Our fibre technicians now carry one tool to measure light, another to find breaks and a torch.
We want a single handheld optical power meter with a red fault-finding light and a white lamp.

1. Volume: 50,000 a year.
2. Pocket size: at most 125 x 75 x 35 mm with its ports closed, and 150 g.
3. It reads -65 to +5 dBm from 850 to 1625 nm.
4. The measuring port takes FC, SC and ST plugs with 2.5 mm ferrules. FC plugs screw home to IEC 61754-13: thread M8 x 0.75, bore 6.2 x 3.8 mm, key slot 2.15 mm, ferrule plane 3.6 mm below the bore's floor.
5. An FC nut tightened to 150 N mm must undo without loosening the port.
6. A second port sends red light into the same ferrules, so that a break glows. Plugs up to 12 mm across must fit in both ports at once.
7. Either port survives a 40 N push, or 20 N sideways at its end.
8. A 1.25 mm cleaning stick must reach the detector's window.
9. The main digits are at least 9 mm high and readable in the dark. Six commands have their own keys, at least 7 mm across and pressed with 3 N or less.
10. One charge gives 100 hours of metering, or 10 hours with every light on. Charging is by USB Type-C, from plugs with a grip of up to 12.35 x 6.5 mm.
11. A technician changes the battery with one small screwdriver, without opening the main case.
12. It works from -10 to +50 °C and survives a 1 m drop. With the ports closed, dust stays away from the detector and key contacts.
13. We assemble, calibrate and test instruments ourselves. Our suppliers cover sheet metal, casting, machining, plastics and rubber moulding, extrusion, die cutting, plating, printing, circuit boards and catalogue optics.

# The design

**What the pocket, the plug and the floor ask for**

- Light: +5 dBm is 3.2 mW and -65 dBm is 0.32 nW. At about 0.9 A/W, the detector gives 2.8 mA down to 0.28 nA.
- Energy: the lights take 35 + 15 + 20 = 70 mA. With up to 10 mA for the rest, 10 hours need 800 mAh.
- Plugs: 40 N inward, or 20 N sideways at the port's end.
- Fall: 0.13 kg x 9.81 x 1 m = 1.3 J.

**Decisions**

1. **The cell lies behind the board.** In line with it, an 85 mm board and a 51.5 mm cell make 137 mm, over the 125 allowed. Two rechargeable AAA cells hold about 0.8 Ah x 2.4 V = 1.9 Wh, but 0.3 W for 10 hours needs 3 Wh. A 1,200 mAh lithium pouch holds 4.4 Wh in 6 mm of thickness and weighs 21 g. The meter becomes 112 x 65 x 30 mm.

2. **A plate carries the ports, and only slack wires reach the board.** If a port hung on its detector's pins, 20 N at 13.5 mm would make 270 N mm. Over pins 2.54 mm apart, that is more than 100 N a pin. Instead, both receptacles are nutted into a 35 x 21 x 2 mm ABS plate, held in grooves of both case halves. The ports are 20 mm apart, so two 12 mm plugs leave 8 mm between them. The lamp sits in that gap.

3. **The measuring port is a bare nose with a removable FC barrel.** An SC plug's housing surrounds its ferrule and would land on a fixed FC thread. A split ceramic sleeve in the nose centres the ferrule. The brass barrel adds the FC thread, bore and slot, and leaves its M8 x 0.5 thread after about five turns (2.4 / 0.5).

4. **The barrel seats on a cone of 15 degrees a side.** Tightening an FC nut also tightens the barrel. At a friction of 0.2 and 150 N mm, I estimate that the nut lets go at 130 N mm and the barrel at 144. On a flat shoulder the barrel would let go at about 137, which halves the margin.

5. **The detector sits behind a stop.** Silicon is blind at 1625 nm, so the detector is InGaAs, with a 1 mm active area. A pressed-in brass cup stops the ferrule 0.55 mm in front of the window. Its 1.6 mm aperture passes the cleaning stick.

6. **The amplifier has six ranges.** Feedback resistors from 470 ohm to 47 megohm, a decade apart, turn 2.8 mA into 1.3 V and 0.28 nA into 13 mV. A soldered shield covers the amplifier. The accuracy is still to be tested.

7. **Rubber is moulded onto each case half.** A loose boot would be one more piece to fit, and would have to be cut out or peeled off at the battery cover. The bonded TPE is 1.3 mm thick on the sides, less in the grip notches. It thickens to 2.3 mm or more on the faces of the corner pads and horns. These stand 3.5 mm above the lens.

8. **The screen is a clamped stack.** Backlight (1.8 mm), glass (2 mm), foam and lens (1.5 mm) fill the 6.4 mm between board and case wall. The 1.5 mm foam is squeezed to 1.1 mm, which holds the glass without a hard edge. The main digits are 10.6 mm high.

9. **One silicone mat makes all six keys.** Separate switches would need six caps and leave six gaps for dust. The mat is unbroken over the contacts, and its keys are 8.4 mm high with 1 mm of travel.

10. **The battery cover has snaps and one screw.** The snaps hold only about 8 N. A fall stopped within 2 mm means about 500 g, at which the 4 g cover alone pulls with 20 N. The screw takes that: over about 30 mm² of thread in the ABS, 20 N is under 1 MPa.

**How each family is made**

- Case halves, battery cover and port plate: injection-moulded ABS, which suits this volume. The port and socket openings are notches in the seam, so they need no slides. Main walls have 1 degree of draft, and ribs 0.5.
- Bumpers: TPE as a second shot over each half. The rubber ends at a step round the dark face, and the horns have cores of ABS.
- Keypad and dust caps: compression-moulded silicone and EPDM. The carbon contacts are moulded into the keys.
- Barrel, detector holder and ferrule stop: turned from free-cutting brass and nickel-plated. The holder's bores all step down from the tail, so one chucking keeps them in line.
- Lens, key film, gasket, cell tapes and label: die-cut, so they are flat with round corners.
- Board: 1.6 mm FR4, with components on the rear and key contacts on the front.

**Bought parts**

Photodiode, aligned laser module with its own sleeve, split sleeve, lamp, display, backlight, cell with protection, shield, carbon contacts, earth tags, panel nuts and nine 2 x 8 mm thread-forming screws.

**Order of assembly**

1. Mould the bumpers over the case halves. Glue lens, gasket and key film to the front.
2. Solder shield, backlight and display to the board.
3. Lay in the keypad, then the board, and drive four screws.
4. Put sleeve, stop and photodiode into the holder from its tail. Fix holder, laser module and lamp in the plate, and wire them on the bench.
5. Press the plate into the front half and plug in its leads. Set the laser's power.
6. Close the rear half with four screws.
7. Tape in the cell, plug it in, then clip and screw on the cover.
8. Add label and barrel, calibrate, and fit the caps.

**Check against the brief**

1. Volume: 50,000 a year is about 200 a working day, or under four hours for each injection mould at a minute a shot: met there. The rubber moulds' cavities and the time for assembly and calibration are still to be reckoned.
2. Size and mass: met, at 112 x 65 x 30 mm with caps on, and about 130 g.
3. Range and wavelengths: to be tested, above all at 850 nm, where InGaAs gives much less than 0.9 A/W. The detector is rated for 800 to 1700 nm.
4. FC, SC and ST: the FC sizes are met. The fit of SC and ST plugs over the bare nose is to be tested. The barrel must come off for them, and is then a loose piece to look after.
5. Undoing an FC nut: to be tested. The estimated margin is only 14 N mm and shrinks as friction rises. With a stiff nut, the user holds the barrel's knurl. If the barrel loosens in the test, it needs a lock.
6. Red light: two 12 mm plugs fit side by side. The glow and the laser's safety class are to be tested. The module can give 10 mW, enough to hurt an eye at the open port, so before release its drive circuit must hold the light that can reach an eye to the 1 mW of class 2. The glow has to be tested at that setting, as it will be fainter.
7. Port loads: met by calculation, except for the two ferrule stops, which are to be tested.
   - Plate: 20 N x 3.5 mm / 10 mm³ = 7 MPa.
   - Groove ledges: about 12 MPa. ABS yields near 40.
   - Root of the bare nose: 20 N x 4.8 mm / 5.1 mm³ = 19 MPa.
   - Ferrule stop: about 170 MPa in its thin lip, if all 40 N comes through the ferrule and the cup's wall holds the lip's edge rigidly. Half-hard brass yields near 300, but a wall that gives raises the stress. Only a 0.02 mm press fit keeps the stop from sliding back, so its least grip has to be worked out.
   - Stop inside the bought laser module: to be tested.
8. Cleaning: met, with 1.6 mm for a 1.25 mm stick.
9. Digits and keys: the sizes are met, at 10.6 and 8.4 mm. The key force, estimated at 2.5 N, and reading by the backlight in the dark are to be tested.
10. Charge: 1,200 / 80 = 15 hours with all lights. Metering should take about 3 mA, against the 12 mA that 100 hours allow. Both are to be tested, also in the cold. The USB recess is 7 mm high and narrows from 13 to 12.4 mm across, so it takes the stated grip as drawn. That leaves 0.1 mm across, and the tolerances must be added up before release.
11. Battery change: met, with one screw, two pull-out tapes and a plug.
12. Drop: missed in a fall straight onto the ports. Other falls, temperature and dust: to be tested. In a fall straight onto the ports, the caps stand 2.7 mm and the barrel 0.9 mm beyond the horns, so they strike first. Stopping 1.3 J in 2.7 mm takes about 480 N, on two ports reckoned for 40 N each. Before release the horns must stand beyond the caps by more than their rubber gives in a fall, which leaves fingers less room at the caps. The caps have no tether and can be lost; whether they need one is a question for the buyer.
13. Making: the listed suppliers cover every piece made to our design. Display, backlight, lamp, cell, screws, nuts and earth tags lie outside that list, so their sources are still to be found.

design.py (build123d, millimetres) builds the pieces and their assembly, and ends with product, the parts list, where each made piece names the folder of its shop programs. Its other words: bodies: what moves as one, the first standing still; joins: how the copies of a body hold; joints: a tree, each at 0 in the pose drawn; after: joints that move first; holds_by: the pair that keeps a setting, or hand, or load; loose: taken away before the rest moves; stops: copies that meet at the end of a range; cables: drawn only; order: each copy with the way it comes from, and how far; show: about six seconds of the product at work; stands: false if it is held, hung or bolted down; comes_out: pulls right out; limbs: a latch, tab or flap that bends as part of its piece; yearly: how many are made in a year; spec: the ratings, loads, sizes and flows of such a product; turn: leaves its place by turning. Part 1 of 2:

FILE: design.py
"""Handheld optical power meter with a fault locator and a lamp."""
from functools import cache
from math import atan, degrees, radians, tan

from build123d import *


# The case is built lying: X across, Y up the meter, Z from the parting toward the outer face of each half.
FRONT = Plane.XZ.location
REAR = FRONT * Rot(0, 180, 0)
DRAFT, RIB_DRAFT, SHUT_DRAFT = 1, 0.5, 3

# Outlines: the right half's corners as (x, y, radius)
BOTTOM, TOP = 1.3, 100
BODY = [(24, BOTTOM, 5), (29.5, 11.3, 8), (31.4, TOP, 5), (0, TOP + 0.6, 600)]
FACE = [(7.4, 8.3, 1), (8.6, 7, 1), (23.2, 7, 2), (25.8, 12.4, 3), (26.5, 40.4, 3), (23.2, 44.6, 4), (23.2, 48.4, 4),
        (26.9, 52.8, 4), (27.8, 90.8, 3), (25.2, 97, 2), (13.1, 97, 1), (10.9, 94.6, 1)]
PANEL = [(7.7, 9.9, 1), (9.1, 8.4, 1), (22.2, 8.4, 1.5), (24.2, 12.4, 3), (24.9, 39.8, 3), (19.7, 46, 3)]
HORN = [(19.5, 90, 0), (32.5, 90, 0), (32.5, 98.5, 6), (27.9, 109.3, 3), (22.8, 109.3, 3), (19.5, 99.8, 6)]
FOOT = [(20.9, 13, 0), (20.9, 0, 0), (25, 0, 5), (30.5, 10.5, 4), (30.5, 13, 0)]
HORN_CORE = [(20.4, 95, 0), (29.4, 95, 0), (29.8, 99.5, 3), (25.3, 110.5, 1.5)]
HORN_POCKET = [(23, 98.6, 0.8), (28, 98.6, 0.8), (25.4, 105.6, 0.8)]

# Levels and walls
FACE_Z, BAND_Z, PAD_Z, CORE_Z, CEILING = 14, 13.7, 15, 12.7, 11.5
BAND_R, PAD_R, BLEND_R, STEP_R, ROOM_R, ROOT_R = 3, 2.2, 2, 0.5, 0.8, 0.5
ROOT_Z = CEILING + 0.2  # ribs and bosses start inside the wall
SKIN, WALL, RIB = 1.3, 2, 1.1
LIP, LIP_H, LIP_END, PLAY = 0.9, 1.5, 89, 0.1
GRIP_RIBS, GRIP_L, GRIP_H = (60.4, 70.4, 80.4), 4, 0.5
NOTCHES, NOTCH_R, NOTCH_DEEP = (20.8, 31.3, 41.8), 1.1, 0.55

# Screen
WINDOW_W, WINDOW_H, WINDOW_R, WINDOW_Y, BEVEL_W, BEVEL_DEEP = 42, 35, 2, 70.2, 4, 1.4
LENS_W, LENS_H, LENS_T, LENS_R = 47, 40, 1.5, 1.5
GASKET_T, GASKET_PLAY = 1.5, 0.2  # foam, squeezed to 1.1 between lens and glass
POCKET_W, POCKET_H, POCKET_Y = 47.4, 44.4, 68.2
LCD_W, LCD_H, LCD_T, LCD_LEDGE = 46, 39, 2, 2.5
LCD_PIN_Y, LCD_HOLE = 47.2, 0.6
LCD_PINS = [((i - 15.5) * 1.27, LCD_PIN_Y) for i in range(32)]  # 4 commons, 28 segment lines
LIGHT_T, LEAD_D, LEAD_HOLE = 1.8, 0.45, 0.8
LIGHT_PINS = [(21.5, WINDOW_Y + s * 1.27) for s in (1, -1)]
DIGIT_ROWS = [(["bc", "abcdg", "bc", "abcdef"], -5.3, 82.2, 3.9, 2.9, 6), (["def", "cdeg"], 2.6, 72, 5.7, 3.6, 7.3),
              (["g", "abc", "abcdef", "abcdef", "abcdefp"], -16.6, 60.2, 6.8, 5.2, 10.6)]  # lit segments, x, y, pitch, width, height

# Keys
PANEL_DEEP, PANEL_T, KEY_Y, KEY_H, KEY_ROW, KEY_PITCH, KEY_R = 0.7, 0.3, 27.5, 8.4, 5.5, 15, 1.8
KEY_OUTER, KEY_WIDE, KEY_SLANT, KEY_GAP, KEY_PLAY, KEY_TOP = 20.7, 8.4, 3.7, 3.1, 0.25, 15
KEYS = [(x, KEY_Y + s * KEY_ROW) for s in (1, -1) for x in (-KEY_PITCH, 0, KEY_PITCH)]
PANEL_PLAY = 0.25  # round the die-cut film
MAT_W, MAT_H, MAT_T, SQUEEZE = 48, 26, 1, 0.2
SKIRT, SKIRT_T, SKIRT_FOOT, TRAVEL, PILL_D, PILL_T = 1.15, 0.73, 0.6, 1, 4, 0.5  # a web at 45 degrees, 0.5 thick, 2.5 N in 40 Shore A
CHANNEL_W, CHANNEL_DEEP, VENT_D, VENT = 1.5, 0.4, 0.7, (-KEY_PITCH, KEY_Y)  # the keys breathe through a hole in the board
PEGS, PEG_D = [(-12, 42), (8, 42)], 1.5  # offset, so that the mat goes in one way

# Board and screws
BOARD_Z, BOARD_T, BOARD_Y0, BOARD_Y1 = 5.1, 1.6, 4.9, 90
BOARD = [(16, BOARD_Y0, 1), (16, 15, 2), (25.5, 15, 1), (25.5, BOARD_Y1, 1)]
BOARD_BACK = BOARD_Z - BOARD_T
BOARD_SCREWS = [(s * x, y) for x, y in ((11.5, 9.5), (18, 43.2)) for s in (1, -1)]
CASE_SCREWS = [(s * x, y) for x, y in ((20, 11), (23.2, 92.6)) for s in (1, -1)]
SCREW_D, SCREW_L, PILOT_D, CLEAR_D, BOSS_D, WELL_D, WELL_FLOOR = 2, 8, 1.65, 2.2, 4.4, 4.4, 1.6
POSTS, POST_D = [(-23, 85), (23, 85)], 2.8
SHIELD_AT, SHIELD_W, SHIELD_H, SHIELD_T, SHIELD_GAP = (11, 75.5), 16.5, 3.6, 0.2, 3  # over the amplifier, seen from the rear; tracks pass SHIELD_GAP off its middle
SOCKET_X, LAMP_SOCKET_X, SOCKET_Y, SOCKET_H, POLE = 14.5, 3.5, 87.1, 3, 1  # for the ports' and the lamp's leads

# USB Type-C socket, shell 8.94 x 3.26, with a recess for the plug's 12.35 x 6.5 grip
USB_Z, USB_MOUTH, USB_W, USB_H, USB_GRIP_W, USB_GRIP_H = BOARD_BACK - 1.65, 3.7, 9.6, 3.7, 13, 7

# Ports: the meter on the left and the laser on the right
PORT_X = 10
PLATE_W, PLATE_H, PLATE_T, PLATE_Y, PLATE_EDGE = 35, 21, 2, 96.7, 2
PIPS, PIP_H = [(x, s * 9.3) for x in (-PORT_X, PORT_X) for s in (1, -1)], 0.15  # on both faces, crushed in the groove
OPENING_W, OPENING_H = 33, 15
# FC receptacle (IEC 61754-13): M8 x 0.75, bore 6.2 x 3.8, key slot 2.15, optical plane 3.6 under the bore's floor, 2.5 ferrule
THREAD_D, THREAD_P, THREAD_L, FC_BORE, FC_DEEP, FC_KEY, FC_KEY_L, FC_PLANE, FERRULE_D = 8, 0.75, 3.8, 6.2, 3.8, 2.15, 3.5, 3.6, 2.5
# Both receptacles, from the plate's face. An SC plug (IEC 61754-4) or an ST plug (IEC 61754-2) passes over the bare nose to the stop
FLANGE_D, FLANGE_T, TAIL_Z, TAIL_AF, STOP_Z, HUB_Z, NOSE_D, NOSE_L, CHAMFER, LEAD_IN = 10, 2, -5, 7.2, 6.1, 7.3, 4.3, 6, 0.5, 0.3
SLEEVE_D, SLEEVE_L, SLEEVE_GRIP, SLEEVE_ROOM_D, MOUTH_D, MOUTH_T = 3.2, 5.4, 0.01, 3.3, 2.7, 0.4  # the sleeve floats behind the mouth's lip
NOSE_TIP, MODULE_D = STOP_Z + NOSE_L, 9
# The barrel draws down on a cone, so that an FC plug's nut comes undone before it
STUB_D, STUB_P, STUB_L, HUB_D, RELIEF_D, RELIEF_W, CONE_D, CONE_L, CONE_ANGLE, CONE_GAP = 8, 0.5, 2.4, 7.2, 7.3, 0.8, 8.1, 1.1, 15, 0.3
CONE_Z, BARREL_Z = FLANGE_T + CONE_L, FLANGE_T + CONE_GAP
STUB_Z0, STUB_Z1 = CONE_Z + RELIEF_W, CONE_Z + RELIEF_W + STUB_L
KNURL_D, KNURL_L, PASS_D, BARREL_L = 9.8, 6.2, 4.5, STOP_Z + FC_PLANE + FC_DEEP - BARREL_Z
TAP_L, TAP_HOLE_L = STUB_Z1 - BARREL_Z + 1.5 * STUB_P, STUB_Z1 - BARREL_Z + 3 * STUB_P
# The ferrule's stop is a cup for a TO-46 can, whose window lies 0.55 behind the ferrule; a 1.25 cleaning stick passes the aperture
STOP_T, APERTURE_D, CAN_SEAT_D, CAN_SEAT_L, STOP_SEAT_D, STOP_TIGHT, STOP_ROOM_D = 0.4, 1.6, 4.8, 2.85, 5.8, 0.02, 6
STOP_D, STOP_L = STOP_SEAT_D + STOP_TIGHT, STOP_T + CAN_SEAT_L
CAN_Z, CAN_RIM = STOP_Z - STOP_L, 0.3
NUT_AF, NUT_T, TAG_D, TAG_T, TAG_R, TAG_W, TAG_L, LAMP_D = 10, 2, 11, 0.4, 7.8, 2.5, 3, 3
PIN_END, CAN_PINS, MODULE_PINS, LAMP_PINS = -6.5, 2.54, 2, 2.54  # where the pins are cut, and their circles
CAP_D, CAP_HEAD_D, CAP_L, CAP_RIM, CAP_NECK = 11.8, 13.5, 15.3, 12, 10.3
CAP_BORE, CAP_GRIP, CAP_DEEP = 10, 9.3, 13.7  # a bead grips the flange, with or without the barrel

# Cell, its bay and cover, and the label
BAY_W, BAY_Y0, BAY_Y1, BAY_FLOOR, BAY_WALL, LEDGE = 36, 17.5, 84, 4.9, 1.5, 1.5
BAY_L, BAY_Y, BAY_UNDER = BAY_Y1 - BAY_Y0, (BAY_Y0 + BAY_Y1) / 2, BAY_FLOOR - BAY_WALL
COVER_T, COVER_PLAY, CLIP_X, CLIP_W, ARM_T, BARB, TAB_L, TAB_T = 1.5, 0.25, 10, 6, 1, 0.6, 1.5, 1.2
COVER_Z, COVER_Y0, COVER_Y1, CATCH_Z = FACE_Z - COVER_T, BAY_Y0 + COVER_PLAY, BAY_Y1 - COVER_PLAY, BAY_UNDER + 0.1
EAR_W, EAR_L, EAR_Y, EAR_Z, EAR_T = 7, 8, 14.8, 11.1, 1.2
NAIL_W, NAIL_T, NAIL_GAP, NAIL_ROOM_W, NAIL_ROOM_L = 11, 1.1, 1.1, 16, 6.2
COVER_SCREW = [(0, EAR_Y - 0.5)]
HATCH_W, HATCH_L, PLUG_Y = 28, 10, 24
CELL_W, CELL_L, CELL_T, CELL_END, CELL_Y = 34, 47, 6, 4.5, 56.5
TAPE_W, TAPE_L, TAPE_T, TAPE_R, TAPE_X, TAPE_Y = 7, 49, 0.5, 2, 10, 45.5  # stretch-release strips, pulled out by their dry ends over the hatch
LABEL_W, LABEL_H, LABEL_T, LABEL_R, LABEL_Y = 32, 7, 0.2, 1, 89.4


def outline(corners, inset=0, z=0, mirrored=True):
    """A face through corners (x, y, radius), which are the right half if mirrored."""
    corners = [*corners, *[(-x, y, r) for x, y, r in corners[::-1] if x and mirrored]]
    with BuildSketch(Plane.XY.offset(z)) as face:
        with BuildLine():
            FilletPolyline(*[c[:2] for c in corners], radius=[c[2] for c in corners], close=True)
        make_face()
        if inset:
            offset(amount=-inset)
    return face.sketch


def prism(corners, z0, z1, inset=0, slope=DRAFT, mirrored=True):
    """An outline raised from z0 to z1, with draft."""
    with BuildPart() as part:
        extrude(outline(corners, inset, z0, mirrored), z1 - z0, dir=(0, 0, 1))
        if slope:
            draft(part.faces().filter_by(Plane.XY, reverse=True), Plane.XY.offset(z0), slope)
    return part.part


def block(w, h, y, z0, z1, r=0, x=0, slope=DRAFT):
    """A block of w x h at z0 that narrows toward z1."""
    with BuildPart() as part:
        with BuildSketch():
            RectangleRounded(w, h, r) if r else Rectangle(w, h)
        extrude(amount=abs(z1 - z0))
        if slope:
            draft(part.faces().filter_by(Plane.XY, reverse=True), Plane.XY, slope)
    return Location((x, y, z0), (0, 0 if z1 > z0 else 180, 0)) * part.part


def pins(places, d, z0, z1, slope=RIB_DRAFT):
    """Round pins of diameter d at z0 that narrow toward z1."""
    with BuildPart() as part:
        with Locations(*[Location((x, y, z0), (0, 0 if z1 > z0 else 180, 0)) for x, y in places]):
            Cone(d / 2, d / 2 - abs(z1 - z0) * tan(radians(slope)), abs(z1 - z0), align=(Align.CENTER, Align.CENTER, Align.MIN))
    return part.part


def turned(*profile):
    """The solid of a profile (diameter, z) about Z."""
    with BuildPart() as part:
        with BuildSketch(Plane.XZ):
            Polygon(*[(d / 2, z) for d, z in profile], align=None)
        revolve(axis=Axis.Z)
    return part.part


@cache
def slab(inset, height, radius):
    """The body's outline, drafted, with a round upper edge."""
    with BuildPart() as part:
        add(prism(BODY, 0, height, inset))
        fillet(part.faces().sort_by(Axis.Z)[-1].edges(), radius)
    return part.part


def room():
    return slab(SKIN + WALL, CEILING, ROOM_R)


def horn_pockets():
    with BuildPart() as part:
        add(prism(HORN_POCKET, 0, CEILING - 1, mirrored=False))
        mirror(about=Plane.YZ)
    return part.part


def side_x(y):
    (x0, y0, _), (x1, y1, _) = BODY[1:3]
    return x0 + (x1 - x0) * (y - y0) / (y1 - y0)


def openings(side):
    """Notches in the parting for the ports and the charging plug; side is 1 in front and -1 at the rear."""
    return [block(OPENING_W, 9, TOP, 0, OPENING_H / 2, slope=SHUT_DRAFT),
            block(USB_GRIP_W, 8, USB_MOUTH - 4, 0, USB_GRIP_H / 2 + side * USB_Z, slope=SHUT_DRAFT)]


@cache
def shell_form():
    """The outside of both shells: a core for the bumper, and the dark face that stands through it."""
    with BuildPart() as part:
        add(prism(HORN_CORE, 0, CORE_Z - 0.5, mirrored=False))
        mirror(about=Plane.YZ)
        add(slab(SKIN, CORE_Z, BAND_R - 1))
        add(prism(FACE, CEILING, FACE_Z, slope=0))
    return part.part


@cache
def bumper_form():
    body = slab(0, BAND_Z, BAND_R)
    with BuildPart() as part:
        for corners in (HORN, FOOT):
            with BuildPart() as pad:
                add(prism(corners, 0, PAD_Z, mirrored=False))
                rim = pad.faces().sort_by(Axis.Z)[-1].edges()
                steps = rim.filter_by(Axis.X).sort_by(SortBy.LENGTH)[-1:] + (rim.filter_by(Axis.Y).sort_by(Axis.X)[:1] if corners is FOOT else [])
                fillet(rim - steps, PAD_R)
                ends = [f for f in pad.faces().filter_by(GeomType.PLANE) if any(f.distance_to(e.center()) < 0.01 and f.normal_at().Z < 0.5 for e in steps)]
                fillet([e for f in ends for e in f.edges() if e.center().Z > 1], STEP_R)
        for y in GRIP_RIBS:
            with BuildPart():
                x, half = side_x(y), GRIP_L / 2
                add(prism([(x - 2.5, y - half - 2, 0), (x + 1, y - half + 0.5, 0), (x + 1, y + half - 0.5, 0), (x - 2.5, y + half + 2, 0)], 0, BAND_Z, mirrored=False))
                add(Pos(GRIP_H, 0, -0.6) * body, mode=Mode.INTERSECT)
        mirror(about=Plane.YZ)
        add(body)
        fillet([part.edges().sort_by_distance((s * HORN[-1][0], TOP, BAND_Z / 2))[0] for s in (1, -1)], BLEND_R)  # the horns' inner roots
        for y in NOTCHES:
            x = side_x(y) + NOTCH_R - NOTCH_DEEP
            with BuildPart(mode=Mode.SUBTRACT):
                with BuildLine(Plane.XZ.offset(-y)) as path:
                    FilletPolyline((x, -1), (x - 0.25, BAND_Z - 1.2), (x - 3, BAND_Z + 1.8), radius=3.5)
                with BuildSketch(Plane(path.line @ 0, z_dir=path.line % 0)):
                    Circle(NOTCH_R)
                sweep(path=path.line)
                mirror(about=Plane.YZ)
        add(prism(FACE, FACE_Z, PAD_Z, slope=-25), mode=Mode.SUBTRACT)
    return part.part


def make_bumper(side):
    with BuildPart() as part:
        add(bumper_form())
        add([shell_form(), *openings(side)], mode=Mode.SUBTRACT)
    return part.part


def make_front_bumper():
    return make_bumper(1)


def make_rear_bumper():  # as the front one
    return make_bumper(-1)


def half_shell(side):
    """A hollow half with the groove that takes the port plate."""
    groove_y, x = PLATE_Y - PLATE_T / 2, PLATE_W / 2 + RIB + 0.3
    with BuildPart() as part:
        add(shell_form())
        add([room(), horn_pockets()], mode=Mode.SUBTRACT)
        add(prism([(x, PLATE_Y - PLATE_T - RIB - 0.3, 2), (x, PLATE_Y + RIB + 0.3, 0)], 0, ROOT_Z, slope=-RIB_DRAFT))
        add(block(PLATE_W + 0.4, PLATE_T + 0.3, groove_y, 0, PLATE_H / 2 + PLAY, slope=RIB_DRAFT), mode=Mode.SUBTRACT)
        add(block(OPENING_W - 0.4, 3.4, groove_y - 1.4, 0, PLATE_H / 2 - PLATE_EDGE, slope=RIB_DRAFT), mode=Mode.SUBTRACT)
        add(block(6, PLATE_T + 0.3, groove_y, 0, CEILING - 0.2, slope=RIB_DRAFT), mode=Mode.SUBTRACT)  # room for the plate's gate
        add(openings(side), mode=Mode.SUBTRACT)
    return part.part


def key_outlines():
    """Corners of the six keys: trapezoids, with the lower row mirroring the upper."""
    near, far = KEY_ROW - KEY_H / 2, KEY_ROW + KEY_H / 2
    middle = [(-KEY_WIDE, far), (-KEY_WIDE + KEY_SLANT, near), (KEY_WIDE - KEY_SLANT, near), (KEY_WIDE, far)]
    outer = [(KEY_WIDE + KEY_GAP, far), (KEY_WIDE + KEY_GAP - KEY_SLANT, near), (KEY_OUTER, near), (KEY_OUTER, far)]
    return [[(sx * x, KEY_Y + sy * y, KEY_R) for x, y in shape] for sy in (1, -1) for sx, shape in ((-1, outer), (1, middle), (1, outer))]


def roots(part):
    """The edges where bosses and ribs stand on the inside of a shell."""
    ceiling = part.faces().filter_by_position(Axis.Z, CEILING - 0.01, CEILING + 0.01)
    return [edge for wire in max(ceiling, key=lambda face: len(face.inner_wires())).inner_wires() for edge in wire.edges()]


def usb_window():
    return block(USB_W, 5, USB_MOUTH, 0, USB_Z + USB_H / 2, slope=SHUT_DRAFT)


@cache
def make_front_shell():
    with BuildPart() as part:
        add(half_shell(1))
        with BuildPart(mode=Mode.SUBTRACT):  # rebate for the lip, which leaves the wall whole behind the plug's recess
            add(prism(BODY, 0, LIP_H + 0.2, SKIN + WALL - LIP - PLAY))
            add(block(USB_GRIP_W + 2.4, 8, USB_MOUTH, 0, LIP_H + 0.2, slope=-DRAFT), mode=Mode.SUBTRACT)
            split(bisect_by=Plane.XZ.offset(-LIP_END - 0.5))
        for w, h, y, z in ((POCKET_W, POCKET_H, POCKET_Y, BOARD_Z), (MAT_W - 3.6, MAT_H - 3.4, KEY_Y, BOARD_Z + MAT_T - SQUEEZE)):
            with BuildPart():  # screen pocket, and the rib that clamps the keypad
                add(block(w + 2 * RIB, h + 2 * RIB, y, ROOT_Z, z, 1 + RIB, slope=RIB_DRAFT))
                add(block(w + 0.1, h + 0.1, y, z, ROOT_Z, 1, slope=RIB_DRAFT), mode=Mode.SUBTRACT)
        add([pins(BOARD_SCREWS, BOSS_D, ROOT_Z, BOARD_Z), pins(CASE_SCREWS, BOSS_D, ROOT_Z, 0), pins(PEGS, PEG_D + 0.1, ROOT_Z, BOARD_Z + 0.2)])
        fillet(roots(part), ROOT_R)
        add([pins(BOARD_SCREWS, PILOT_D, BOARD_Z, CEILING + 0.6), pins(CASE_SCREWS, PILOT_D, 0, CEILING), usb_window()], mode=Mode.SUBTRACT)
        add(prism(PANEL, FACE_Z - PANEL_DEEP, FACE_Z, slope=-5), mode=Mode.SUBTRACT)
        add([prism(key, CEILING, FACE_Z, -KEY_PLAY, -DRAFT, False) for key in key_outlines()], mode=Mode.SUBTRACT)
        add(block(WINDOW_W, WINDOW_H, WINDOW_Y, CEILING, FACE_Z, WINDOW_R, slope=0), mode=Mode.SUBTRACT)
        for grow, z in ((0, FACE_Z - BEVEL_DEEP), (BEVEL_W, FACE_Z)):
            with BuildSketch(Plane.XY.offset(z)), Locations((0, WINDOW_Y)):
                RectangleRounded(WINDOW_W + 2 * grow, WINDOW_H + 2 * grow, WINDOW_R + grow)
        loft(mode=Mode.SUBTRACT)
    return part.part


def bay():
    """The room of the cell and its cover."""
    with BuildPart() as part:
        add(block(BAY_W, BAY_L, BAY_Y, FACE_Z, BAY_FLOOR, 1, slope=RIB_DRAFT))
        fillet(part.faces().sort_by(Axis.Z)[0].edges(), ROOT_R)
        add(block(BAY_W + 2 * LEDGE, BAY_L, BAY_Y, FACE_Z, COVER_Z, 1, slope=RIB_DRAFT))
    return part.part


def bay_windows():
    """A hatch for the cell's plug and the snap arms, and a window for each tab."""
    return [block(HATCH_W, HATCH_L, BAY_Y0 + 0.1 + HATCH_L / 2, BAY_UNDER, BAY_FLOOR + ROOT_R + PLAY, slope=0),
            *[block(CLIP_W + 1.6, 4.6, BAY_Y1 + 0.8, BAY_UNDER, CEILING, x=s * CLIP_X, slope=SHUT_DRAFT) for s in (1, -1)]]


def wells():
    return pins(CASE_SCREWS, WELL_D, FACE_Z, WELL_FLOOR)


def ear_seat():
    """Room for a fingernail, and the seat and pilot hole under the cover's ear."""
    return [block(NAIL_ROOM_W, EAR_L + 2, EAR_Y, FACE_Z, COVER_Z, 2), block(NAIL_ROOM_W, NAIL_ROOM_L, EAR_Y - (EAR_L + 2 - NAIL_ROOM_L) / 2, FACE_Z, FACE_Z - NAIL_T - NAIL_GAP, 2),
            block(EAR_W + 0.8, EAR_L + 0.8, EAR_Y, COVER_Z, EAR_Z, 2.4), pins(COVER_SCREW, PILOT_D + 0.05, EAR_Z, BAY_UNDER)]

@cache
def make_rear_shell():
    with BuildPart() as part:
        add(half_shell(-1))
        with BuildPart():  # lip
            add(prism(BODY, -LIP_H, 0, SKIN + WALL - LIP, 0))
            add(prism(BODY, -LIP_H, 0, SKIN + WALL, 0), mode=Mode.SUBTRACT)
            add(block(USB_GRIP_W + 3, 8, USB_MOUTH, -LIP_H, 0), mode=Mode.SUBTRACT)
            split(bisect_by=Plane.XZ.offset(-LIP_END))
        add(block(BAY_W + 2 * BAY_WALL, BAY_L + 2 * BAY_WALL, BAY_Y, ROOT_Z, BAY_UNDER, 1 + BAY_WALL, slope=RIB_DRAFT))
        add([pins(CASE_SCREWS, WELL_D + 2 * RIB, ROOT_Z, 0), pins(POSTS, POST_D, ROOT_Z, PLAY - BOARD_BACK)])
        add([block(3, 1.6, y + WELL_D / 2 + 1.4, ROOT_Z, 0, x=x, slope=RIB_DRAFT) for x, y in CASE_SCREWS[2:]])  # webs to the wall
        add([block(NAIL_ROOM_W + 2.6, EAR_L + 4.6, EAR_Y, ROOT_Z, EAR_Z - EAR_T, 3), block(BOSS_D, EAR_L, EAR_Y + 1.3, ROOT_Z, BAY_UNDER, 1.5, slope=RIB_DRAFT)])  # under the ear
        fillet(roots(part), ROOT_R)
        add([bay(), *bay_windows(), *ear_seat(), wells(), pins(CASE_SCREWS, CLEAR_D + 0.2, WELL_FLOOR, 0)], mode=Mode.SUBTRACT)
        add(block(LABEL_W + 0.6, LABEL_H + 0.6, LABEL_Y, FACE_Z, FACE_Z - LABEL_T - PLAY, 1.3), mode=Mode.SUBTRACT)
    return part.part


def clip_room(x):
    """The tapered slice that a snap arm and a tab lie in."""
    return block(CLIP_W, 2 * BAY_L, BAY_Y, COVER_Z, 1, x=x, slope=SHUT_DRAFT)


def ear_well():
    return pins(COVER_SCREW, WELL_D, FACE_Z, EAR_Z + EAR_T)


def make_battery_cover():
    y0, y1, catch = COVER_Y0, COVER_Y1, CATCH_Z
    with BuildPart() as part:
        with BuildSketch(Plane.YZ):  # a snap arm with 45 degree ramps, and a tab
            Polygon((y0, COVER_Z), (y0 - 0.1, catch), (y0 - 0.1 - BARB, catch - BARB), (y0 - 0.1 - BARB, catch - BARB - 0.3), (y0, catch - 2.1),
                    (y0 + ARM_T - 0.1, catch - 2.1), (y0 + ARM_T + 0.1, COVER_Z), align=None)
            Polygon((y1, COVER_Z), (y1 - TAB_T, COVER_Z), (y1 - TAB_T, CEILING - PLAY - TAB_T), (y1 + TAB_L, CEILING - PLAY - TAB_T),
                    (y1 + TAB_L, CEILING - 0.4), (y1, CEILING - PLAY), align=None)
        extrude(amount=BAY_W / 2, both=True)
        add(clip_room(CLIP_X), mode=Mode.INTERSECT)
        mirror(about=Plane.YZ)
        add(block(BAY_W + 2 * (LEDGE - COVER_PLAY), y1 - y0, BAY_Y, COVER_Z, FACE_Z, 1, slope=0))
        add([block(EAR_W, EAR_L, EAR_Y, FACE_Z, EAR_Z, 2), block(NAIL_W, EAR_L, EAR_Y, FACE_Z, FACE_Z - NAIL_T, 1, slope=0)])  # the screw's ear, and lips for a fingernail
        add([ear_well(), pins(COVER_SCREW, CLEAR_D + 0.4, EAR_Z, EAR_Z + EAR_T)], mode=Mode.SUBTRACT)
    return part.part


def make_port_plate():
    with BuildPart() as part:
        with BuildSketch():
            RectangleRounded(PLATE_W, PLATE_H, 0.5)
            Circle(LAMP_D / 2 + PLAY, mode=Mode.SUBTRACT)
        extrude(amount=-PLATE_T)
        for x in (-PORT_X, PORT_X):  # flats keep the receptacles from turning
            with BuildSketch(), Locations((x, 0)):
                Circle(THREAD_D / 2 + PLAY)
                Rectangle(TAIL_AF + PLAY, 2 * THREAD_D, mode=Mode.INTERSECT)
            extrude(amount=-PLATE_T, mode=Mode.SUBTRACT)
        with Locations(*[(x, y, -PLATE_T / 2) for x, y in PIPS]):
            Sphere(PLATE_T / 2 + PIP_H, rotation=(90, 0, 0))
    return part.part


def cone_d(z):
    """The diameter of the barrel's seat at a height of the holder."""
    return CONE_D + 2 * (CONE_Z - z) * tan(radians(CONE_ANGLE))


def make_port_barrel():
    # The knurl of the grip is drawn plain
    top, floor, tap_hole, plain = BARREL_L, BARREL_L - FC_DEEP, STUB_D - STUB_P, STUB_Z0 - BARREL_Z
    with BuildPart() as part:
        add(turned((cone_d(BARREL_Z), 0), (KNURL_D, 0), (KNURL_D, KNURL_L - LEAD_IN), (KNURL_D - 2 * LEAD_IN, KNURL_L), (THREAD_D, KNURL_L), (THREAD_D, top - CHAMFER),
                   (THREAD_D - 2 * CHAMFER, top), (FC_BORE + LEAD_IN, top), (FC_BORE, top - LEAD_IN), (FC_BORE, floor), (PASS_D, floor), (PASS_D, TAP_HOLE_L),
                   (tap_hole, TAP_HOLE_L), (tap_hole, TAP_L), (STUB_D, TAP_L), (STUB_D, plain), (CONE_D, plain), (CONE_D, CONE_Z - BARREL_Z)))
        with Locations((0, -THREAD_D / 2, top)):
            Box(FC_KEY, THREAD_D / 2, 2 * FC_KEY_L, mode=Mode.SUBTRACT)
    return part.part


def receptacle(body, inside):
    """Tail with two flats, flange and nose; body is the profile from flange to nose, inside that from the ferrule's stop to the tail's end."""
    with BuildPart() as part:
        add(turned((THREAD_D - 2 * CHAMFER, TAIL_Z), (THREAD_D, TAIL_Z + CHAMFER), (THREAD_D, 0), (FLANGE_D, 0), (FLANGE_D, FLANGE_T - LEAD_IN),
                   (FLANGE_D - 2 * LEAD_IN, FLANGE_T), *body, (NOSE_D, HUB_Z), (NOSE_D, NOSE_TIP - 0.2), (NOSE_D - 0.4, NOSE_TIP), (MOUTH_D + 0.4, NOSE_TIP),
                   (MOUTH_D, NOSE_TIP - 0.2), (MOUTH_D, NOSE_TIP - MOUTH_T), (SLEEVE_ROOM_D, NOSE_TIP - MOUTH_T), (SLEEVE_ROOM_D, STOP_Z), *inside))
        with Locations((0, 0, TAIL_Z / 2)), GridLocations(TAIL_AF + 1, 0, 2, 1):
            Box(1, THREAD_D, -TAIL_Z, mode=Mode.SUBTRACT)
    return part.part


def make_detector_holder():
    return receptacle([(cone_d(FLANGE_T), FLANGE_T), (CONE_D, CONE_Z), (RELIEF_D, CONE_Z), (RELIEF_D, STUB_Z0), (STUB_D, STUB_Z0), (STUB_D, STUB_Z1 - (STUB_D - HUB_D) / 2),
                       (HUB_D, STUB_Z1), (HUB_D, HUB_Z)],
                      [(STOP_SEAT_D, STOP_Z), (STOP_SEAT_D, CAN_Z), (STOP_ROOM_D, CAN_Z - LEAD_IN), (STOP_ROOM_D, TAIL_Z)])


def make_ferrule_stop():
    return turned((CAN_SEAT_D, 0), (STOP_D, 0), (STOP_D, STOP_L - LEAD_IN), (STOP_D - 2 * LEAD_IN, STOP_L), (APERTURE_D, STOP_L), (APERTURE_D, CAN_SEAT_L), (CAN_SEAT_D, CAN_SEAT_L))


def make_dust_cap():
    r, head = CAP_D / 2, CAP_HEAD_D / 2
    with BuildPart() as part:
        with BuildSketch(Plane.XZ):
            with BuildLine():
                Polyline((0, CAP_L), (0, CAP_DEEP), (THREAD_D / 2 + 0.3, CAP_DEEP), (CAP_BORE / 2, CAP_NECK - 1), (CAP_BORE / 2, FLANGE_T + 0.2), (CAP_GRIP / 2, FLANGE_T - 0.1),
                         (CAP_GRIP / 2, 0.5), (CAP_BORE / 2 - 0.05, 0), (r - 0.1, 0), (r, CAP_NECK), (head, CAP_RIM))
                dome = TangentArc((0, CAP_L), (head - 1.2, CAP_RIM + 2.1), tangent=(1, 0))
                TangentArc(dome @ 1, (head, CAP_RIM), tangent=dome % 1)
            make_face()
        revolve(axis=Axis.Z)
    return part.part


def key_hollows():
    """The room under each key that its skirt folds into, and the air channels that link them."""
    inset = SKIRT_T - SKIRT - MAT_T + SKIRT_FOOT
    return [*[prism(key, z0, z1, inset, slope, False) for key in key_outlines() for z0, z1, slope in ((0, SKIRT_FOOT, 0), (SKIRT_FOOT, MAT_T + SKIRT, 45))],
            *[block(2 * KEY_PITCH, CHANNEL_W, KEY_Y + s * KEY_ROW, 0, CHANNEL_DEEP) for s in (1, -1)], block(CHANNEL_W, 2 * KEY_ROW, KEY_Y, 0, CHANNEL_DEEP, x=VENT[0])]


@cache
def make_keypad():
    knee = MAT_T + SKIRT
    with BuildPart() as part:
        with BuildSketch():
            with Locations((0, KEY_Y)):
                RectangleRounded(MAT_W, MAT_H, 2)
            with Locations(*[(x, y - 1) for x, y in PEGS]):
                RectangleRounded(6, 6.6, 2)
            with Locations(*PEGS):
                Circle(PEG_D / 2 + 0.05, mode=Mode.SUBTRACT)
        extrude(amount=MAT_T)
        for key in key_outlines():
            with BuildPart():
                add(prism(key, knee, KEY_TOP - BOARD_Z, 0, RIB_DRAFT, False))
                fillet(faces().sort_by(Axis.Z)[-1].edges(), 0.7)
            add(prism(key, MAT_T, knee, -SKIRT, 45, False))
        add(key_hollows(), mode=Mode.SUBTRACT)
        add(pins(KEYS, PILL_D + 1, knee, TRAVEL + PILL_T, 10))
    return part.part


def make_carbon_pill():
    return turned((0, 0), (PILL_D, 0), (PILL_D, PILL_T), (0, PILL_T))


def flat(w, h, t, r):
    with BuildPart() as part:
        with BuildSketch():
            RectangleRounded(w, h, r)
        extrude(amount=t)
    return part.part


def make_screen_lens():
    return flat(LENS_W, LENS_H, LENS_T, LENS_R)


def make_screen_gasket():
    with BuildPart() as part:
        with BuildSketch():
            RectangleRounded(LENS_W - 2 * GASKET_PLAY, LENS_H - 2 * GASKET_PLAY, LENS_R)
            RectangleRounded(WINDOW_W + 2 * GASKET_PLAY, WINDOW_H + 2 * GASKET_PLAY, WINDOW_R, mode=Mode.SUBTRACT)
        extrude(amount=GASKET_T)
    return part.part


def make_key_panel():
    """The matt film in the recess round the keys."""
    with BuildPart() as part:
        with BuildSketch():
            add(outline(PANEL, PANEL_PLAY))
            add([outline(key, -KEY_PLAY - PANEL_PLAY, mirrored=False) for key in key_outlines()], mode=Mode.SUBTRACT)
        extrude(amount=PANEL_T, dir=(0, 0, 1))
    return part.part


def make_cell_pad():
    return flat(TAPE_W, TAPE_L, TAPE_T, TAPE_R)


def make_rating_label():
    return flat(LABEL_W, LABEL_H, LABEL_T, LABEL_R)


def make_main_board():  # parts face the rear, so X is mirrored
    with BuildPart() as part:
        with BuildSketch():
            add(outline(BOARD))
            for places, d in ((BOARD_SCREWS, CLEAR_D), (LCD_PINS, LCD_HOLE), (LIGHT_PINS, LEAD_HOLE), ([VENT], VENT_D)):
                with Locations(*[(-x, y) for x, y in places]):
                    Circle(d / 2, mode=Mode.SUBTRACT)
        extrude(amount=BOARD_T)
    return part.part


# Bought parts
LCD_Z = BOARD_Z + LIGHT_T
LCD_EDGE = WINDOW_Y - LCD_H / 2 - LCD_LEDGE


def make_lcd_glass():
    with BuildPart() as part:
        with Locations((0, WINDOW_Y, LCD_T / 2)):
            Box(LCD_W, LCD_H, LCD_T)
        with Locations((0, LCD_EDGE + LCD_LEDGE / 2, LCD_T / 4)):
            Box(LCD_W, LCD_LEDGE, LCD_T / 2)
    return part.part


def make_lcd_pins():
    y, jaw, top, tip = LCD_PIN_Y, LCD_EDGE + 1.5, LCD_T / 2, BOARD_BACK - 0.8 - LCD_Z
    with BuildPart() as part:
        with BuildSketch(Plane.YZ):
            Polygon((jaw, top), (jaw, top + 0.3), (y - 0.15, top + 0.3), (y - 0.15, tip), (y + 0.15, tip), (y + 0.15, -0.3), (jaw, -0.3), (jaw, 0),
                    (LCD_EDGE, 0), (LCD_EDGE, top), align=None)
        clip = extrude(amount=0.2, both=True, mode=Mode.PRIVATE)
        with Locations(*[(x, 0) for x, _ in LCD_PINS]):
            add(clip)
    return part.part


def make_lcd_segments():
    # The segments that are switched on lie inside the glass, and are drawn on its face
    with BuildPart() as part:
        with BuildSketch(Plane.XY.offset(LCD_T)):
            for digits, x0, y, pitch, w, h in DIGIT_ROWS:
                bar = 0.1 * h
                a, b = (w - bar) / 2, (h - bar) / 2
                spots = dict(a=(0, b), b=(a, b / 2), c=(a, -b / 2), d=(0, -b), e=(-a, -b / 2), f=(-a, b / 2), g=(0, 0))
                for i, digit in enumerate(digits):
                    for name in digit.strip("p"):
                        (u, v), long = spots[name], (b / 2 if name in "bcef" else a) - 0.12
                        tips = [(-long, 0), (bar / 2 - long, -bar / 2), (long - bar / 2, -bar / 2), (long, 0), (long - bar / 2, bar / 2), (bar / 2 - long, bar / 2)]
                        tips = [(u - q, v + p) if name in "bcef" else (u + p, v + q) for p, q in tips]
                        Polygon(*[(x0 + i * pitch + p + 0.07 * q, y + q) for p, q in tips], align=None)
            with Locations((x0 + 2.45 * pitch, y - b)):
                Circle(bar / 2)
        extrude(amount=0.05)
    return part.part


def make_backlight():
    with BuildPart() as part:
        with Locations((0, WINDOW_Y, LIGHT_T / 2)):
            Box(LCD_W, LCD_H, LIGHT_T)
        with Locations(*LIGHT_PINS):
            Cylinder(LEAD_D / 2, BOARD_T + 0.8, align=(Align.CENTER, Align.CENTER, Align.MAX))
    return part.part


def make_shield_can():
    with BuildPart() as part:
        Box(SHIELD_W, SHIELD_W, SHIELD_H, align=(Align.CENTER, Align.CENTER, Align.MIN))
        offset(amount=-SHIELD_T, openings=part.faces().sort_by(Axis.Z)[0])
        with PolarLocations(SHIELD_GAP, 4):  # notches over the tracks
            Box(2, 2 * SHIELD_W, 1, mode=Mode.SUBTRACT)
    return part.part


def pin_places(circle, count=3):
    """Two pins across the circle, and the case's pin between them."""
    return [(-circle / 2, 0), (circle / 2, 0), (0, circle / 2)][:count]


def pinned(body, places):
    """A bought part, from the plate's face, with its pins cut to length."""
    with BuildPart() as part:
        add(body)
        with BuildSketch(Plane.XY.offset(PIN_END)), Locations(*places):
            Circle(LEAD_D / 2)
        extrude(amount=body.bounding_box().min.Z - PIN_END)
    return part.part


def make_photodiode():  # TO-46
    base, window = CAN_Z - CAN_RIM, CAN_Z + 2.7
    return pinned(turned((0, base), (5.4, base), (5.4, CAN_Z), (4.7, CAN_Z), (4.7, window), (0, window)), pin_places(CAN_PINS))


def make_laser_module():
    return pinned(receptacle([(MODULE_D, FLANGE_T), (MODULE_D, HUB_Z - CHAMFER), (MODULE_D - 2 * CHAMFER, HUB_Z)], [(0, STOP_Z), (0, TAIL_Z)]), pin_places(MODULE_PINS))


def make_lamp():
    base = -PLATE_T - 1
    with BuildPart() as part:
        add(pinned(turned((0, base), (3.8, base), (3.8, -PLATE_T), (LAMP_D, -PLATE_T), (LAMP_D, base + 3.7), (0, base + 3.7)), pin_places(LAMP_PINS, 2)))
        with Locations((0, 0, base + 3.7)):
            Sphere(LAMP_D / 2, arc_size1=0, align=None)
    return part.part


def make_split_sleeve():
    bore = FERRULE_D - SLEEVE_GRIP
    with BuildPart() as part:
        add(turned((bore, 0), (SLEEVE_D, 0), (SLEEVE_D, SLEEVE_L), (bore, SLEEVE_L)))
        with Locations((SLEEVE_D / 2, 0, SLEEVE_L / 2)):
            Box(SLEEVE_D / 2, 0.5, SLEEVE_L, mode=Mode.SUBTRACT)
    return part.part


def make_earth_tag():
    # Its teeth, which lock the nut, are drawn plain
    with BuildPart() as part:
        with BuildSketch():
            Circle(TAG_D / 2)
            Rectangle(TAG_W, TAG_R, align=(Align.CENTER, Align.MIN))
            Circle(THREAD_D / 2 + PLAY, mode=Mode.SUBTRACT)
        extrude(amount=-TAG_T)
        with Locations((0, TAG_R, 0)):
            Box(TAG_W, TAG_T, TAG_L, align=(Align.CENTER, Align.MAX, Align.MAX))
    return part.part


def make_panel_nut():
    with BuildPart() as part:
        add(turned((THREAD_D, 0), (1.16 * NUT_AF, 0), (1.16 * NUT_AF, NUT_T - 0.5), (0.98 * NUT_AF, NUT_T), (THREAD_D, NUT_T)))
        with BuildSketch():
            RegularPolygon(NUT_AF / 2, 6, major_radius=False)
        extrude(amount=NUT_T, mode=Mode.INTERSECT)
    return part.part


def make_screw():
    with BuildPart() as part:
        add(turned((0, -SCREW_L), (0.4, -SCREW_L), (SCREW_D, 1.6 - SCREW_L), (SCREW_D, 0), (3.8, 0), (3.8, 0.96), (2.6, 1.66), (0, 1.66)))
        with Locations((0, 0, 1.66)):
            Box(2, 0.5, 1.6, mode=Mode.SUBTRACT)
            Box(0.5, 2, 1.6, mode=Mode.SUBTRACT)
    return part.part


def make_cell():
    with BuildPart() as part:
        with Locations((0, 0, CELL_T / 2)):
            Box(CELL_W, CELL_L, CELL_T)
        fillet(part.edges().filter_by(Axis.Y), 0.3 * CELL_T)
        with Locations((0, -(CELL_L + CELL_END) / 2, CELL_T / 2)):
            Box(CELL_W - 1.5, CELL_END, 3.6)  # protection board
    return part.part

if __name__ == "__main__":
    sleeve, tag, nut, cap = make_split_sleeve(), make_earth_tag(), make_panel_nut(), make_dust_cap()
    pad, pill, screw = make_cell_pad(), make_carbon_pill(), make_screw()
    meter, laser = Pos(-PORT_X, 0, PLATE_Y), Pos(PORT_X, 0, PLATE_Y)
    assembly = Compound(children=[
        FRONT * make_front_shell(),  # Front shell-1
        FRONT * make_front_bumper(),  # Front bumper-1
        REAR * make_rear_shell(),  # Rear shell-1
        REAR * make_rear_bumper(),  # Rear bumper-1
        REAR * make_battery_cover(),  # Battery cover-1
        REAR * Pos(0, LABEL_Y, FACE_Z - LABEL_T - PLAY) * make_rating_label(),  # Rating label-1
        *[REAR * Pos(x, TAPE_Y, BAY_FLOOR) * pad for x in (-TAPE_X, TAPE_X)],  # Cell pad
        REAR * Pos(0, CELL_Y, BAY_FLOOR + TAPE_T) * make_cell(),  # Cell-1
        REAR * Pos(0, 0, -BOARD_Z) * make_main_board(),  # Main board-1
        REAR * Pos(*SHIELD_AT, -BOARD_BACK) * make_shield_can(),  # Shield can-1
        FRONT * Pos(0, WINDOW_Y, CEILING - LENS_T) * make_screen_lens(),  # Screen lens-1
        FRONT * Pos(0, WINDOW_Y, CEILING - LENS_T - GASKET_T) * make_screen_gasket(),  # Screen gasket-1
        FRONT * Pos(0, 0, FACE_Z - PANEL_DEEP) * make_key_panel(),  # Key panel-1
        FRONT * Pos(0, 0, LCD_Z) * make_lcd_glass(),  # LCD glass-1
        FRONT * Pos(0, 0, LCD_Z) * make_lcd_pins(),  # LCD pins-1
        FRONT * Pos(0, 0, LCD_Z) * make_lcd_segments(),  # LCD segments-1
        FRONT * Pos(0, 0, BOARD_Z) * make_backlight(),  # Backlight-1
        FRONT * Pos(0, 0, BOARD_Z) * make_keypad(),  # Keypad-1
        *[FRONT * Pos(x, y, BOARD_Z + TRAVEL) * pill for x, y in KEYS],  # Carbon pill
        Pos(0, 0, PLATE_Y) * make_port_plate(),  # Port plate-1
        meter * make_detector_holder(),  # Detector holder-1
        meter * Pos(0, 0, STOP_Z) * sleeve,  # Split sleeve-1
        meter * Pos(0, 0, CAN_Z) * make_ferrule_stop(),  # Ferrule stop-1
        meter * make_photodiode(),
        meter * Pos(0, 0, BARREL_Z) * make_port_barrel(),  # Port barrel-1
        laser * make_laser_module(),  # Laser module-1
        laser * Pos(0, 0, STOP_Z) * sleeve,  # Laser sleeve-1
        *[port * Pos(0, 0, -PLATE_T) * tag for port in (meter, laser)],  # Earth tag
        *[port * Pos(0, 0, -PLATE_T - TAG_T) * Rot(180, 0, 0) * nut for port in (meter, laser)],  # Panel nut
        *[port * cap for port in (meter, laser)],  # Dust cap
        Pos(0, 0, PLATE_Y) * make_lamp(),  # Lamp LED-1
        *[REAR * Pos(x, y, -BOARD_BACK) * screw for x, y in BOARD_SCREWS],  # Screw
        *[REAR * Pos(x, y, WELL_FLOOR) * screw for x, y in CASE_SCREWS],  # Screw
        *[REAR * Pos(x, y, EAR_Z + EAR_T) * screw for x, y in COVER_SCREW],  # Screw
    ])

DARK, ORANGE = "#36363b plastic", "#f4561e plastic"
LCD = "segment LCD glass, 46 x 41.5, 4 commons x 28 segments, 32 pins at 1.27, 3.3 V"
LASER = "fault locator laser module, 650 nm 10 mW, 2.3 V 35 mA, with monitor diode and cathode on the case, aligned to its 2.5 mm universal receptacle, M8x0.75"
BACK, UP, DOWN, AHEAD = [0, 1, 0], [0, 0, 1], [0, 0, -1], [0, -1, 0]
PILLS = [f"Carbon pill-{i + 1}" for i in range(len(KEYS))]
KEY_NAMES = ["power key", "reference key", "lamp key", "light key", "dB key", "wavelength key"]
PORTS = [("meter", -PORT_X, 1, "Detector holder-1"), ("laser", PORT_X, 2, "Laser module-1")]
CAP_LIFT = 16
TAIL_THREAD = {"male": True, "d": THREAD_D, "pitch": THREAD_P, "from": [0, 0, TAIL_Z], "to": [0, 0, -1.5 * THREAD_P]}
KEY_ARM = 55
KEY_SWING = round(degrees(atan(TRAVEL / (KEY_ARM + PILL_D / 2))), 2)
KEY_SPLIT = KEY_WIDE + (KEY_GAP - KEY_SLANT) / 2


def key_box(x, y):
    x0, x1 = sorted((KEY_SPLIT * x / KEY_PITCH, (KEY_OUTER + 0.1) * x / KEY_PITCH)) if x else (-KEY_SPLIT, KEY_SPLIT)
    return [[x0, y - KEY_H / 2 - 0.1, TRAVEL + PILL_T - 0.05], [x1, y + KEY_H / 2 + 0.1, KEY_TOP]]


def leads(x, socket_x, places, colours):
    """Slack wires from the pins of a part in the port plate, and the last of four from its earth tag, to the poles of a socket."""
    starts = [[x + u, v, PLATE_Y + PIN_END] for u, v in places] + [[x, TAG_R - TAG_T / 2, PLATE_Y - PLATE_T - TAG_L]]
    poles = [socket_x + POLE * ((len(colours) - 1) / 2 - i) for i in range(len(colours))]
    return [{"d": 0.7, "finish": f"{colour} plastic", "through": [["case", start, DOWN], ["case", [(start[0] + pole) / 2, 7, SOCKET_Y + 1], [pole - start[0], 0, -1]],
                                                                 ["case", [pole, SOCKET_H - BOARD_BACK, SOCKET_Y], AHEAD]]} for start, pole, colour in zip(starts, poles, colours)]


product = {
    "name": "Handheld optical power meter",
    "yearly": 50000,
    "pieces": {
        "Front shell": {"folder": "front_shell", "material": "ABS", "finish": DARK},
        "Front bumper": {"folder": "front_bumper", "material": "TPE", "finish": ORANGE},
        "Rear shell": {"folder": "rear_shell", "material": "ABS", "finish": DARK},
        "Rear bumper": {"folder": "rear_bumper", "material": "TPE", "finish": ORANGE},
        "Battery cover": {"folder": "battery_cover", "material": "ABS", "finish": DARK},
        "Port plate": {"folder": "port_plate", "material": "ABS", "finish": DARK},
        "Keypad": {"folder": "keypad", "material": "silicone", "finish": ORANGE},
        "Dust cap": {"folder": "dust_cap", "material": "rubber EPDM", "finish": "black rubber"},
        "Screen lens": {"folder": "screen_lens", "material": "PC", "finish": "clear"},
        "Screen gasket": {"folder": "screen_gasket", "material": "foam", "finish": "black foam"},
        "Key panel": {"folder": "key_panel", "material": "PC", "finish": "#222226 plastic"},
        "Cell pad": {"folder": "cell_pad", "material": "foam", "finish": "black foam"},
        "Rating label": {"folder": "rating_label", "material": "PET", "finish": "light grey plastic"},
        "Main board": {"folder": "main_board", "material": "FR4", "finish": "green"},
        "Port barrel": {"folder": "port_barrel", "material": "brass C360", "finish": "nickel",
                        "threads": [{"male": True, "d": THREAD_D, "pitch": THREAD_P, "from": [0, 0, BARREL_L], "to": [0, 0, BARREL_L - THREAD_L]},
                                    {"male": False, "d": STUB_D, "pitch": STUB_P, "from": [0, 0, STUB_Z0 - BARREL_Z], "to": [0, 0, TAP_L]}]},
        "Detector holder": {"folder": "detector_holder", "material": "brass C360", "finish": "nickel",
                            "threads": [TAIL_THREAD, {"male": True, "d": STUB_D, "pitch": STUB_P, "from": [0, 0, STUB_Z1], "to": [0, 0, STUB_Z0]}]},
        "Ferrule stop": {"folder": "ferrule_stop", "material": "brass C360", "finish": "nickel"},
        "LCD glass": {"bought": LCD, "material": "glass", "finish": "#b4cad8 paint", "grams": 9},
        "LCD pins": {"bought": LCD, "material": "tinned bronze", "finish": "tin", "grams": 0.5},
        "LCD segments": {"bought": LCD, "material": "polariser film", "finish": "#3c5096 paint", "grams": 0.01},
        "Backlight": {"bought": "LED backlight 46 x 39 x 1.8, edge-lit, adhesive back, white, 3 V 15 mA, two leads", "material": "acrylic", "finish": "white plastic", "grams": 4},
        "Carbon pill": {"bought": "conductive rubber contact pill 4 x 0.5", "material": "carbon-filled silicone", "finish": "black rubber", "grams": 0.01},
        "Cell": {"bought": "lithium polymer pouch cell 603450, 3.7 V, 1200 mAh, with protection board, NTC thermistor, three leads and plug",
                 "material": "foil pouch, lithium polymer", "finish": "silver foil", "grams": 21},
        "Photodiode": {"bought": "InGaAs PIN photodiode, TO-46 flat window, 1 mm active, 800 to 1700 nm, insulated from its can", "material": "kovar", "finish": "gold", "grams": 0.3},
        "Laser module": {"bought": LASER, "material": "brass", "finish": "nickel", "grams": 5, "threads": [TAIL_THREAD]},
        "Laser sleeve": {"bought": LASER, "material": "zirconia ceramic", "finish": "white", "grams": 0.1},
        "Lamp LED": {"bought": "white LED 3 mm, 3 V 20 mA", "material": "epoxy", "finish": "clear", "grams": 0.15},
        "Split sleeve": {"bought": "zirconia split sleeve for 2.5 mm ferrules, 3.2 x 5.4, grips with 2 to 6 N", "material": "zirconia ceramic", "finish": "white", "grams": 0.1},
        "Shield can": {"bought": "one-piece board shield 16.5 x 16.5 x 3.6, surface mount", "material": "tinned steel", "finish": "tin", "grams": 0.75},
        "Earth tag": {"bought": "toothed solder tag 8.2 x 11 x 0.4", "material": "tinned bronze", "finish": "tin", "grams": 0.2},
        "Panel nut": {"bought": "thin panel nut M8x0.75, hexagon 10, 2 thick, brass", "material": "brass", "finish": "nickel", "grams": 0.69,
                      "threads": [{"male": False, "d": THREAD_D, "pitch": THREAD_P, "from": [0, 0, 0], "to": [0, 0, NUT_T]}]},
        "Screw": {"bought": f"TAPPING {SCREW_D}x{SCREW_L}"},
    },
    "bodies": {"case": [], "meter barrel": ["Port barrel-1"], **{f"{port} cap": [f"Dust cap-{n}"] for port, _, n, _ in PORTS}},
    "joins": [
        ["Front bumper-1", "Front shell-1", "overmould"], ["Rear bumper-1", "Rear shell-1", "overmould"], *[["Keypad-1", pill, "overmould"] for pill in PILLS],
        ["Screen lens-1", "Front shell-1", "glue"], ["Screen gasket-1", "Screen lens-1", "glue"], ["Key panel-1", "Front shell-1", "glue"], ["Rating label-1", "Rear shell-1", "glue"],
        *[[f"Cell pad-{n}", copy, "glue"] for n in (1, 2) for copy in ("Rear shell-1", "Cell-1")], ["Battery cover-1", "Rear shell-1", "snap"],
        ["Port plate-1", "Front shell-1", "press"], ["Port plate-1", "Rear shell-1", "press"],
        ["Ferrule stop-1", "Detector holder-1", "press"], ["Photodiode-1", "Ferrule stop-1", "glue"], ["Lamp LED-1", "Port plate-1", "glue"],
        ["LCD glass-1", "Backlight-1", "glue"], ["Backlight-1", "Main board-1", "glue"],
        ["LCD segments-1", "LCD glass-1", "glue"],  # the front polariser, which shows them, comes laminated to the glass
        *[[copy, "Main board-1", "solder"] for copy in ("LCD pins-1", "Backlight-1", "Shield can-1")]],
    "joints": [{"name": "meter barrel", "type": "screw", "on": "case", "moves": "meter barrel", "at": [-PORT_X, 0, PLATE_Y + BARREL_Z], "axis": UP, "pitch": STUB_P,
                "range": [0, 360 * (STUB_Z1 - BARREL_Z) / STUB_P], "comes_out": True, "after": {"meter cap": CAP_LIFT}, "holds_by": ["Port barrel-1", "Detector holder-1"]},
               *[{"name": f"{port} cap", "type": "slide", "on": "case", "moves": f"{port} cap", "at": [x, 0, PLATE_Y], "axis": UP, "range": [0, CAP_LIFT],
                  "loose": True, "holds_by": [f"Dust cap-{n}", seat]} for port, x, n, seat in PORTS]],
    "limbs": [{"name": name, "of": "Keypad-1", "box": key_box(x, y), "at": [x, -CEILING, y + KEY_ARM], "axis": [1, 0, 0], "range": [0, KEY_SWING], "with": [pill]}
              for name, (x, y), pill in zip(KEY_NAMES, KEYS, PILLS)],
    "stops": [{"joint": name, "at": KEY_SWING, "between": [pill, "Main board-1"]} for name, pill in zip(KEY_NAMES, PILLS)],
    # The leads end in plugs, which are left undrawn; the detector's are one screened cable, drawn as four wires
    "cables": [*[{"d": 1, "finish": f"{colour} plastic", "through": [["case", [x, BAY_FLOOR + TAPE_T + CELL_T / 2, CELL_Y - CELL_L / 2 - CELL_END], DOWN],
                                                                    ["case", [x, 5 - BOARD_BACK, PLUG_Y], AHEAD]]} for colour, x in (("red", 2), ("black", 0), ("white", -2))],
               *leads(-PORT_X, -SOCKET_X, pin_places(CAN_PINS), ["blue", "white", "black", "green"]),
               *leads(PORT_X, SOCKET_X, pin_places(MODULE_PINS), ["yellow", "red", "black", "green"]), *leads(0, LAMP_SOCKET_X, pin_places(LAMP_PINS, 2), ["red", "black"])],
